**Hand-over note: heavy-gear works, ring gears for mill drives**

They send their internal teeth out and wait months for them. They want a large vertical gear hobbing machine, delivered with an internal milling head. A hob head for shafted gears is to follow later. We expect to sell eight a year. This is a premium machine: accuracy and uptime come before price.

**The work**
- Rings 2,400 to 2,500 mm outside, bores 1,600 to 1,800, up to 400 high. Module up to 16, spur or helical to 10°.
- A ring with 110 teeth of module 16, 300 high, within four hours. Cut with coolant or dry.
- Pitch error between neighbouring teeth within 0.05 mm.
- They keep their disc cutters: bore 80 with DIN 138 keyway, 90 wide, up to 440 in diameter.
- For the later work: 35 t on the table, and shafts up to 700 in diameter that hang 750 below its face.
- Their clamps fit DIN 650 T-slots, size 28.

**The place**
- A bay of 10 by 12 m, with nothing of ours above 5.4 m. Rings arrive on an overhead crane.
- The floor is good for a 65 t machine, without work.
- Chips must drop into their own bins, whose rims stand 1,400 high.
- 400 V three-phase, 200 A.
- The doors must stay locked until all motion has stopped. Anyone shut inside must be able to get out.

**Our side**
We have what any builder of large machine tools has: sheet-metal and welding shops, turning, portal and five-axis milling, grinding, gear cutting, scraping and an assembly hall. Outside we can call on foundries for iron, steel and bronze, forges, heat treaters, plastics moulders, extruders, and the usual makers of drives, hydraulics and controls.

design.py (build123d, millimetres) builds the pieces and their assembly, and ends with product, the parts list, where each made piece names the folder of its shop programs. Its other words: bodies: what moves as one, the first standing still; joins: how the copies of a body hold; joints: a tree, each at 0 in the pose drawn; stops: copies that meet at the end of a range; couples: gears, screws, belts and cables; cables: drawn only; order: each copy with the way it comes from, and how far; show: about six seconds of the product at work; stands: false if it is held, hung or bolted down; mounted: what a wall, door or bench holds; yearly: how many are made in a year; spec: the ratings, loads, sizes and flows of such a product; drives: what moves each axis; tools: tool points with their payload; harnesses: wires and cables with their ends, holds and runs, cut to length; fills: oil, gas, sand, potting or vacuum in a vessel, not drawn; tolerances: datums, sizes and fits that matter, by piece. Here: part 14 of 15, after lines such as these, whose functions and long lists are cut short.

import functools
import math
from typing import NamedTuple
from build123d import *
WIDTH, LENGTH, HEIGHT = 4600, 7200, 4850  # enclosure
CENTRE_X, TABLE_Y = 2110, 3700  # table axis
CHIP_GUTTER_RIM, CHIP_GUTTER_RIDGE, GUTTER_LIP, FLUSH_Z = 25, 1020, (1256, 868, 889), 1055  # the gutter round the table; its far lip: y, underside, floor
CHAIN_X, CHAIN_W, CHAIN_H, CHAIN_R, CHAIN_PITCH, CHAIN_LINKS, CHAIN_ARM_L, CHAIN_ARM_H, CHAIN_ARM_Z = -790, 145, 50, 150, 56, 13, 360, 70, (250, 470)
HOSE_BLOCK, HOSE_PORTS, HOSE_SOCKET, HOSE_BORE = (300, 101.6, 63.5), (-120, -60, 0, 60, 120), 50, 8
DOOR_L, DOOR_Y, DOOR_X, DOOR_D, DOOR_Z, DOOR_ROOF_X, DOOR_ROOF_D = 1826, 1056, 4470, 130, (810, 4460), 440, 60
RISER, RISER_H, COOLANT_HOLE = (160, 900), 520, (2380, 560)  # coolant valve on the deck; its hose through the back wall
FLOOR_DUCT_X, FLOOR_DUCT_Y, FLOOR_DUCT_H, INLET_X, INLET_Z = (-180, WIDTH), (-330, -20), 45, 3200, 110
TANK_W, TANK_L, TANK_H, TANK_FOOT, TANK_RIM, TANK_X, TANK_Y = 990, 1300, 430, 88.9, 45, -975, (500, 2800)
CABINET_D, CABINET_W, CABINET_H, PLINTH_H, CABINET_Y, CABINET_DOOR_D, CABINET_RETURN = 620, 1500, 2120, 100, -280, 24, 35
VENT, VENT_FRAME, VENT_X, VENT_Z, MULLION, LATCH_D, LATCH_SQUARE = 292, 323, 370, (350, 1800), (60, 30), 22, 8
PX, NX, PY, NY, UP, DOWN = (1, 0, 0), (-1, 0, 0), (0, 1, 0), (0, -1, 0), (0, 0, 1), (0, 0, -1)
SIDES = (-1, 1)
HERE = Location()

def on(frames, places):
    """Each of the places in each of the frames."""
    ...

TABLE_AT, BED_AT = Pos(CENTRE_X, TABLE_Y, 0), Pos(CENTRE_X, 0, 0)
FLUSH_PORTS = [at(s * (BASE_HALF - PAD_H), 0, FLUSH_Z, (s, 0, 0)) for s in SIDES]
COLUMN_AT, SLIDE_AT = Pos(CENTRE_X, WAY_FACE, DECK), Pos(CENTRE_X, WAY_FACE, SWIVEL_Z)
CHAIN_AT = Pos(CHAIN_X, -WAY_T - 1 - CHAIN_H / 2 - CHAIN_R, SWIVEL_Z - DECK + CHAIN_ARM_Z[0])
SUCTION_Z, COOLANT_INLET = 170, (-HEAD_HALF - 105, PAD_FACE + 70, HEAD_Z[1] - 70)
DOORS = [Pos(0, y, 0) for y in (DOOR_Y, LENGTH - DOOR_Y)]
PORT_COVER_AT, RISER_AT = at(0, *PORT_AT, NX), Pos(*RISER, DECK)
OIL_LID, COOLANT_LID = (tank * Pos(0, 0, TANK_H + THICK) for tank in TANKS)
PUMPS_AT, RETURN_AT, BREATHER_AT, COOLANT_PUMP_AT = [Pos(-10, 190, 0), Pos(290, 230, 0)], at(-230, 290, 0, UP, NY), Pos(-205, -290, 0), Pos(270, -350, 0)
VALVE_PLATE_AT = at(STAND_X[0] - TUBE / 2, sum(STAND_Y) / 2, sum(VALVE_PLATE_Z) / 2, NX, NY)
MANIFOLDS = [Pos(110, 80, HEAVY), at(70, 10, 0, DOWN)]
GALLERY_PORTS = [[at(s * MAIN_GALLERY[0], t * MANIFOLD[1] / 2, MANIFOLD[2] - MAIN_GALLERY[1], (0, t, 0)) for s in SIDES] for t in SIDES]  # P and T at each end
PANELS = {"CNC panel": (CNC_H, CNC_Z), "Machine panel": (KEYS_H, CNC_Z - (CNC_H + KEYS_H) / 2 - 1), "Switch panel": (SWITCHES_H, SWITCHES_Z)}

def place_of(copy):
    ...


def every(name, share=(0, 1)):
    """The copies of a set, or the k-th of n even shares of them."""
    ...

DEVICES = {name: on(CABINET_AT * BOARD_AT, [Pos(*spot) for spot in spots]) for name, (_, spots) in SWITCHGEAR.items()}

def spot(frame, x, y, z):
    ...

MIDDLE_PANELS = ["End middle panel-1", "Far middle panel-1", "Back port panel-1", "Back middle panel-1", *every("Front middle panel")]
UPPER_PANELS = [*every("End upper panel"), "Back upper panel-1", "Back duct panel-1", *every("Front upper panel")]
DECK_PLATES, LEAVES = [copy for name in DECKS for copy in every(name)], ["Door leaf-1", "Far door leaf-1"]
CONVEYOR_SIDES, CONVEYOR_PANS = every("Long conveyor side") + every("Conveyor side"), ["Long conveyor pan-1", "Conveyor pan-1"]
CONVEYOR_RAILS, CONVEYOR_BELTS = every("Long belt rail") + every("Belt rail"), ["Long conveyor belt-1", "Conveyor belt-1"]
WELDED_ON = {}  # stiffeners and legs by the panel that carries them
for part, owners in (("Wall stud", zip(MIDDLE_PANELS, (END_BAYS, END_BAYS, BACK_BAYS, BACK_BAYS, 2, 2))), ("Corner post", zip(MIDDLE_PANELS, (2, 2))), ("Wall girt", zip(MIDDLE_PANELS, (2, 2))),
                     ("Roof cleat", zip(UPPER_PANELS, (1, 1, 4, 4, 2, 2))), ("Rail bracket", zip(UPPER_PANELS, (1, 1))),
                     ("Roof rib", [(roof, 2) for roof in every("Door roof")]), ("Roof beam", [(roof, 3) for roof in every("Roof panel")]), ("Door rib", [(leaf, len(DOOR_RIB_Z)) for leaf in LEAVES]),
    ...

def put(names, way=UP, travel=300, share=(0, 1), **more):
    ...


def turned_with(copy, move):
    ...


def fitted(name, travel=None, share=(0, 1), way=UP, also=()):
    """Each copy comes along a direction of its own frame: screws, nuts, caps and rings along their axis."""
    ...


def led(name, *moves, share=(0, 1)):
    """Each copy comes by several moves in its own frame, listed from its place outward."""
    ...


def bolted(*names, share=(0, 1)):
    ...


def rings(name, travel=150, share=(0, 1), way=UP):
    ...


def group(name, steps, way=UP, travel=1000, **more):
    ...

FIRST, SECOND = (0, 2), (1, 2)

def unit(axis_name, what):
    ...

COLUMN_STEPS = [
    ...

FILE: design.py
    *[step for k in (0, 1) for step in group(f"way guard {k + 1}", put("Way guard", share=(k, 2)) + put("Way guard end", UP, 250, (k, 2)), UP, 800)], *bolted("Way guard screw"),
    *put("Balance accumulator", PX), *bolted("Balance accumulator screw"),
    *put("Chain arm", NX, 200), *bolted("Chain arm screw"), *put("Drag chain", NX, 300), *bolted("Drag chain screw"),
    *group("boom", put("Boom plate") + put("Boom post", NX) + put("Boom beam") + put("Boom brace", PY) + put("Boom jib", PY) + put("Boom hanger", PY) + put("Hose socket", NX), NX, 500), *bolted("Boom screw"),
]

HEAD_STEPS = [
    *fitted("Head dowel", 50),
    *group("gear case", [
        *put("Gear case"), *put("Spindle seal-2", NX, 250), *put("Spindle seal-1", NX, 150), *fitted("Gear cover dowel", 50),
        *group("fast shafts", put("Input shaft") + rings("Shaft bearing", 200, SECOND)
               + group("countershaft", put("Countershaft") + fitted("Counter key", 60, way=PX) + put("Counter gear", PX, 120) + rings("Shaft bearing", 60, FIRST), DOWN, 250), NX, 250),
        *[step for k in (0, 1) for step in group(f"idler {k + 1}", put("Idler gear", share=(k, 2)) + rings("Idler bearing", 80, (k, 2), DOWN) + put("Idler circlip", NX, 30, (k, 2))
                                                  + put("Idler pin", PX, 120, (k, 2)) + put("Idler spacer", NX, 60, (k, 2)), NX, 150)],
        *put("Spindle gear", NX, 150), *put("Cover gasket", NX, 200), *put(["Lower gear cover"], NX, 200), *put("Gear case drain plug", NX, 30),
        *put("Upper gear cover", NX, 200), *bolted("Gear cover screw"), *put("Input shaft seal", NX, 150), *put("Disc cutter", DOWN, 500),
        *rings("Spindle bearing", 80, FIRST), *group("spacer", put("Spindle spacer") + rings("Spindle bearing", 80, SECOND), PX, 200),
        *group("spindle", put("Cutter spindle") + fitted("Spindle key", 40, way=PX), PX, 400),
        *put("Spindle lock nut", NX, 50), *fitted("Spindle cap", 60), *fitted("Setting cap", 60), *bolted("Spindle cap screw", "Setting screw"), *fitted("Grease nipple", 30),
        *group("oil lines", put("Oil distributor") + put(["Bearing oil line", "Gear oil line"], NY, 30), NX, 60), *bolted("Distributor screw"),
        *put("Head arm", NY, 500), *bolted("Gear case screw"), *fitted("Gear case dowel", 150),
        *group("spindle motor", put(unit("B", "motor")) + put("Motor plate", NX, 150) + bolted("B motor screw") + put("Motor pulley", NX, 120), NX, 700), *bolted("Motor plate screw"),
        *fitted("Input key", 30, way=PX), *put("Input pulley", NX, 150), {"put": every("Spindle belt"), "in_place": "wound"}, *bolted("Take-up screw"), *put("Guard post", NX, 150),
        *group("belt guard", put("Belt guard rim") + put("Belt guard grille", NX, 50), NX, 200), *bolted("Belt guard screw"),
        *group("coolant pipe", put("Coolant pipe") + put("Pipe clamp", DOWN, 900) + put("Nozzle bar", DOWN, 60) + put("Nozzle plug", PX, 30) + put("Nozzle O-ring", NY, 30), PY, 150), *bolted("Pipe clamp screw", "Nozzle screw"),
        *group("oil pump", put("Head oil pump") + put("Suction pipe", DOWN, 50), PY, 150), *bolted("Head pump screw"), *put("Head terminal box", NX), *bolted("Head box screw"),
    ], PY, 500),
    *[step for k, s in enumerate(SIDES) for step in led("Head screw", (0, 0, 130), (s * 400, 0, 0), share=(k, 2))],
    *fitted("Hose block", 400, FIRST, PX), *fitted("Hose block", 150, SECOND, NY), *bolted("Hose block screw"),
    *fitted("T nut", 320, way=PX), *led("Fixture ring", (0, 0, 150), (0, 3000, 0)), *bolted("Fixture screw"),
]

def stiffened(panel, way=UP, travel=1200, fittings=()):
    """A panel with what is welded into it, built aside."""
    inward = tuple((place_of(panel) * Pos(0, 0, 1)).position - place_of(panel).position)
    return group(panel.lower(), put(panel) + [step for share in WELDED_ON[panel] for step in put(share, inward, 200)] + list(fittings), way, travel)


def door(k):
    half = (k, 2)
    steps = stiffened(LEAVES[k]) + stiffened(f"Door roof-{k + 1}") + put("Door baffle", PX, 100, half) + put("Roof baffle", UP, 100, half) + fitted("Door lip", 30, half, DOWN)
    steps += put("Door pane", NX, 200, half) + put("Window frame", NX, 200, half)
    steps += [{"put": every("Escape release guide", half) + every("Escape release rod", half), "path": [[0, 0, 60], [-200, 0, 0]]}]
    steps += put("Door handle", PX, 100, half) + bolted("Window screw", "Handle screw", share=half)
    return [{"group": f"door {k + 1}", "steps": steps}, {"put": [f"@door {k + 1}"], "path": [[0, 0, DOOR_ROOF_D], [0, -SIDES[k] * 400, 0], [0, 0, HEIGHT]]}]


DECK_STEPS = [
    *stiffened(DECK_PLATES[0], UP, 900, put("Coolant valve") + put("Inlet nut-2", DOWN, 60)),
    *[step for k, plate in enumerate(("Back grating-1", "Front grating-1")) for step in stiffened(plate, UP, 900, put("Grating hopper", DOWN, 900, (k, 2)))],
    *[step for plate in DECK_PLATES[1:-1] if "grating" not in plate for step in stiffened(plate, UP, 900)],
    stiffened(DECK_PLATES[-1], fittings=put("Gutter chute", NY, 700) + put("Gutter spout"))[0], {"put": ["@" + DECK_PLATES[-1].lower()], "path": [[0, 130, 0], [0, 0, 900]]},
    *group("probe", put("Probe foot") + put("Probe post") + put("Probe arm") + put("Runout probe") + bolted("Probe screw"), UP, 200), *bolted("Probe foot screw"),
]
ENCLOSURE_STEPS = [
    *group("sill beam", put("Sill beam") + put("Sill post", DOWN) + bolted("Earth screw", share=(2, 4)), UP, 900),
    *group("end lower panel", put("End lower panel") + put("Inlet valve", NY) + put("Inlet nut-1", PY, 60) + put("Air regulator", PY, 60), NY, 600),
    *[step for name in ("Far lower panel", "Back conveyor panel", "Back lower panel", "Front lower panel", "Sill panel") for step in put(name, UP, 1200)],
    *[step for panel in MIDDLE_PANELS for step in stiffened(panel, UP, 4000)], *led("Machine lamp", (0, 0, 30), (0, 250, 0), (0, 0, 100)), *put("Port cover", NX), *fitted("Lamp screw", 200), *bolted("Port screw"),
    *[step for panel in UPPER_PANELS for step in stiffened(panel, UP, 1500)], *led("Tier screw", (0, 0, 20), (0, -90, 0)), *led("Seam bolt", (0, 0, 24), (0, -90, 0)), *led("Seam nut", (0, 0, 15), (0, 90, 0)), *bolted("Corner screw"),
    *group("bulkhead", put("Bulkhead plate") + put("Hose hood", PY) + put("Bulkhead elbow", NY), NY), *put("Cable plate", NY), *bolted("Bulkhead screw"), *put("Floor duct", NY),
    *group("cable duct", put("Cable duct") + put("Duct arm", PY) + put("Duct lid"), NY), *bolted("Duct foot bolt", "Duct top bolt"), *fitted("Duct foot nut", 100), *fitted("Duct top nut", 100),
    *put("Junction box", NY), *fitted("Junction box screw", 110),
    *put("Head beam", UP, 800), *bolted("Rail bracket screw"), *put(["Door rail", "Door carriage"], UP, 500), *bolted("Door rail screw"), *put("Door buffer"), *bolted("Door buffer screw"),
    *put(["Guard lock case", "Guard lock bolt"]), *fitted("Guard lock screw", 120), *put("Stop station", PX, 100), *fitted("Stop station screw", 110),
    *door(0), *door(1), *[step for k in (0, 1) for step in led("Carriage screw", (0, 0, 80), (-250, 0, 0), (0, LENGTH / 2 - DOORS[k].position.Y, 0), (0, 0, HEIGHT), share=(k, 2))],
    *stiffened("Roof panel-1"), *stiffened("Roof panel-2"), *put("Roof strip", UP, 500), *bolted("Roof screw"),
]

def conveyor_side(k, way):
    share, out = (k, 4), turned_with(CONVEYOR_SIDES[k], way)
    return group(f"conveyor side {k + 1}", put(CONVEYOR_SIDES[k]) + put(["Curve guide", "Slope rail", *CONVEYOR_RAILS[2 * k:][:2]], [-v for v in out], 50, share) + put("Bearing pad", out, 50, share), out, 300)


def conveyor(k):
    half, out = (k, 2), (NX, PY)[k]
    steps = put(CONVEYOR_PANS[k]) + put("Link elbow", DOWN, 60, half) + conveyor_side(2 * k + 1, PY) + fitted(("Short conveyor hood", "Conveyor hood")[k], 600, way=NY)
    steps += put([f"Head drum-{k + 1}", f"Tail drum-{k + 1}"], turned_with(f"Head drum-{k + 1}", UP), 700) + conveyor_side(2 * k, NY)
    steps += group("sump", put("Sump shell") + put("Sump side", UP, 400), DOWN, 400) * (k == 0)
    steps += put("Conveyor leg", DOWN, 400, half) + put("Conveyor foot", DOWN, 400) * k + [{"put": [CONVEYOR_BELTS[k]], "in_place": "threaded"}]
    steps += fitted("Take-up housing", 250, half, also=["Take-up insert"]) + fitted("Drum bearing housing", 250, half, also=["Drum bearing insert"])
    steps += bolted("Take-up housing screw", "Drum bearing screw", share=half) + fitted("Drum key", 30, half, PX)
    return group(f"conveyor {k + 1}", steps + fitted("Conveyor motor case", 250, half, also=["Conveyor motor shaft"]) + bolted("Conveyor motor screw", share=half), out, 3000) + put("Tail trestle", PX, 800) * (k == 0)


def tank(k):
    half = (k, 2)
    return (put("Drip tray", share=half) + put("Tank foot", share=half) + put("Tank shell", share=half) + put("Tank baffle", NX, 500, half) + fitted("Tank side", 200, half, PX)
            + put(["Level glass", "Tank drain plug"], PY, 30, half) + put("Cleaning gasket", NY, 100, half) + put("Cleaning cover", NY, 100, half) + bolted("Cleaning cover screw", share=half))


def cabinet_door(k):
    """The cam goes on after the door is hung."""
    half, inside = (k, 2), [[VENT_X - CABINET_D + MULLION[1], 0, 0], [0, 0, VENT_Z[0] - CABINET_H / 2], [0, CABINET_W, 0]]
    steps = put("Cabinet door", share=half) + put("Hinge socket half", PX, 100, half) + put(["Cabinet latch", "Latch knob"], PX, 100, half) + bolted("Door earth screw", share=half)
    return group(f"cabinet door {k + 1}", steps, UP, 60) + [{"put": every(name, half), "path": inside} for name in ("Latch cam", "Cam screw")]


SERVICE_STEPS = [
    *group("hydraulic unit", [
        *tank(0), *fitted("Tank trunnion", 100), *group("valve stand", put("Oil tank lid") + put("Stand post") + put("Stand bar", NY) + put("Lifting lug") + put("Valve plate", NX) + put("Accumulator shelf", NX)),
        *bolted("Lid screw"), *[step for k, s in enumerate(SIDES) for step in led("Hydraulic pump", (0, 0, 385), (s * TANK_W, 0, 0), share=(k, 2))], *led("Hydraulic pump screw", (0, 0, 25), (80, 0, 0)),
        *put(["Return filter", "Breather", "Fill valve", "Eye bolt"], UP, 280), *bolted("Return filter screw"),
        *put(["Relief valve", "Charging valve", "Oil cooler", "Way lubricator"], UP, 100), *bolted("Oil unit screw"),
        *fitted("Valve manifold", 150), *bolted("Manifold screw"), *fitted("Directional valve", 50), *bolted("Valve screw"),
        *put("Safety block"), *bolted("Safety block screw"), *fitted("Accumulator", 60), *put(["Terminal box", "Pressure filter", "Gauge block"], NY, 150), *bolted("Terminal box screw", "Stand screw"), *bolted("Earth screw", share=(3, 4))], NY, 2000),
    *group("coolant unit", tank(1) + put("Coolant tank lid") + bolted("Coolant lid screw") + put(["Coolant pump", "Coolant filter", "Chiller"], UP, 500) + bolted("Coolant pump screw", "Coolant filter screw", "Chiller screw"), UP, 2000),
    *put("Return pump", UP, 500), *bolted("Return pump screw"),
    *group("extractor", put("Extractor foot") + put("Extractor post") + put("Extractor gusset", UP, 500) + put("Extractor deck") + put("Mist extractor") + bolted("Extractor screw") + put("Mist duct"), NX, 500),
    *group("cabinet", [
        *put("Cabinet plinth"), *put("Cabinet shell"), *put("Mounting plate", UP, 2200), *put("Cabinet top"), *put(["Hinge pin half", "Cabinet rail"], PX),
        *put(list(DEVICES), PX, 700), *bolted("Device screw"), *bolted("Earth screw", share=(0, 4)), *put("Main switch body", PY, 100), *put("Main switch handle", NY), *bolted("Main switch screw")], PX, 1500),
    *put("Cabinet mullion", PX, 60), *bolted("Mullion screw"), *put("Cabinet seal", PX, 60), *cabinet_door(0), *cabinet_door(1), *put("Cabinet fan", PY, 150),
    *group("platform", stiffened("Platform-1") + put("Railing post") + put("Railing bar", UP, 700) + put("Stair", PY), PX, 1500),
    *group("console", put("Console shell") + put(["Console end", "Console blank"], PY) + put([*PANELS, "CNC screen"], PY) + bolted("Panel screw") + put("Stop button collar", PY)
           + put("Emergency stop", PY) + put("Stop button nut", NY) + put("Monitor", PX) + bolted("Monitor screw"), UP, 1000),
    *bolted("Console screw"), *put("Console back", UP, 2000), *bolted("Console back screw"),
]


# ---------------------------------------------------------------- Coolant and oil lines
# Supplies: pump 1, 30 L/min, held at 40 bar by its relief valve: pads 22 L/min, head gears 4 L/min, worm preload. Pump 2, 12 L/min, charges the accumulators to 100 bar
#   and then idles: clamp release, and topping up the counterbalance's closed circuit. All oil returns through the cooler. Way oil comes from the lubricator,
#   coolant from the coolant pump. The electric supplies stand under Wiring.
RUBBER, GREY_HOSE, BRAID = "black rubber", "#5d6168 rubber", "stainless"


def hose(d, finish, *stations):
    """Each station is a body, a point and the way that the hose runs there."""
    return {"d": d, "finish": finish, "through": [[body, [round(v, 1) for v in point], list(way)] for body, point, way in stations]}


def fixed(d, finish, *stations, frame=HERE, body="frame"):
    return hose(d, finish, *[(body, spot(frame, *point), way) for point, way in stations])


CHAIN_END, DUCT_MOUTH = spot(COLUMN_AT * CHAIN_AT, 0, -CHAIN_R, 30), (FLOOR_DUCT_X[0] + 20, sum(FLOOR_DUCT_Y) / 2, 21)
SUPPLY_MOUTH, (OUTER_BLOCK, INNER_BLOCK) = (170, -100, 780), on(VALVE_PLATE_AT, MANIFOLDS)
(OUTER_FOOT, OUTER_HEAD), (INNER_HEAD, INNER_FOOT) = ([[spot(frame * port, 0, 0, 0) for port in end] for end in GALLERY_PORTS] for frame in (OUTER_BLOCK, INNER_BLOCK))
COOLANT_HANG, COOLANT_MOUTH, FLUSH_TEE = spot(place_of("Hose socket-1"), 0, 0, 0), spot(SLIDE_AT, *COOLANT_INLET), (260, COOLANT_HOLE[0] - 20, 300)

CABLES = [
    # Coolant, 2 bar: pump, deck valve, boom, head
    fixed(48, RUBBER, (spot(COOLANT_LID * COOLANT_PUMP_AT, 110, 0, 36), PX), ((0, *COOLANT_HOLE), PX), (FLUSH_TEE, (0, -0.4, -1)), ((220, 2000, 30), NY), ((220, 1300, 30), NY),
          ((*RISER, 450), UP), (spot(RISER_AT, 0, 0, -30), UP)),
    hose(48, RUBBER, ("frame", spot(RISER_AT, 0, 0, RISER_H), UP), ("frame", (130, 760, 2000), (0, -0.3, 1)), ("column", (200, 700, 3100), (0, 0.3, 1)), ("column", (COOLANT_HANG[0], 1400, 3900), PY),
         ("column", spot(place_of("Hose socket-1"), 0, 0, HOSE_SOCKET), DOWN)),
    hose(48, RUBBER, ("column", COOLANT_HANG, DOWN), ("column", (370, 1700, 2800), (0.3, 0, -1)), ("column", (930, 1720, 2140), PX), ("column", (1490, 1735, 2850), (0.3, 0, 1)), ("head", COOLANT_MOUTH, UP)),
    # The gutter's two flushing jets branch off ahead of the deck valve; the far pan drains into the wet one
    fixed(16, RUBBER, (FLUSH_TEE, PX), ((420, 2600, 600), PY), ((675, 2850, 700), (0, 0.5, 1)), ((670, 3000, 950), (0, 1, 0.5)), ((650, TABLE_Y - 100, FLUSH_Z), PY), (spot(TABLE_AT * FLUSH_PORTS[0], 0, 0, 0), PX)),
    fixed(16, RUBBER, ((420, 2600, 600), PY), ((400, 4800, 540), PY), ((800, 5040, 450), (1, -0.1, 0)), ((1400, 4975, 450), PX), ((3460, 4990, 450), PX), ((3550, 4900, 450), NY),
          ((3545, 4600, 600), (0, -0.5, 1)), ((3550, 4400, 950), (0, -1, 0.5)), ((3570, TABLE_Y + 100, FLUSH_Z), NY), (spot(TABLE_AT * FLUSH_PORTS[1], 0, 0, 0), NX)),
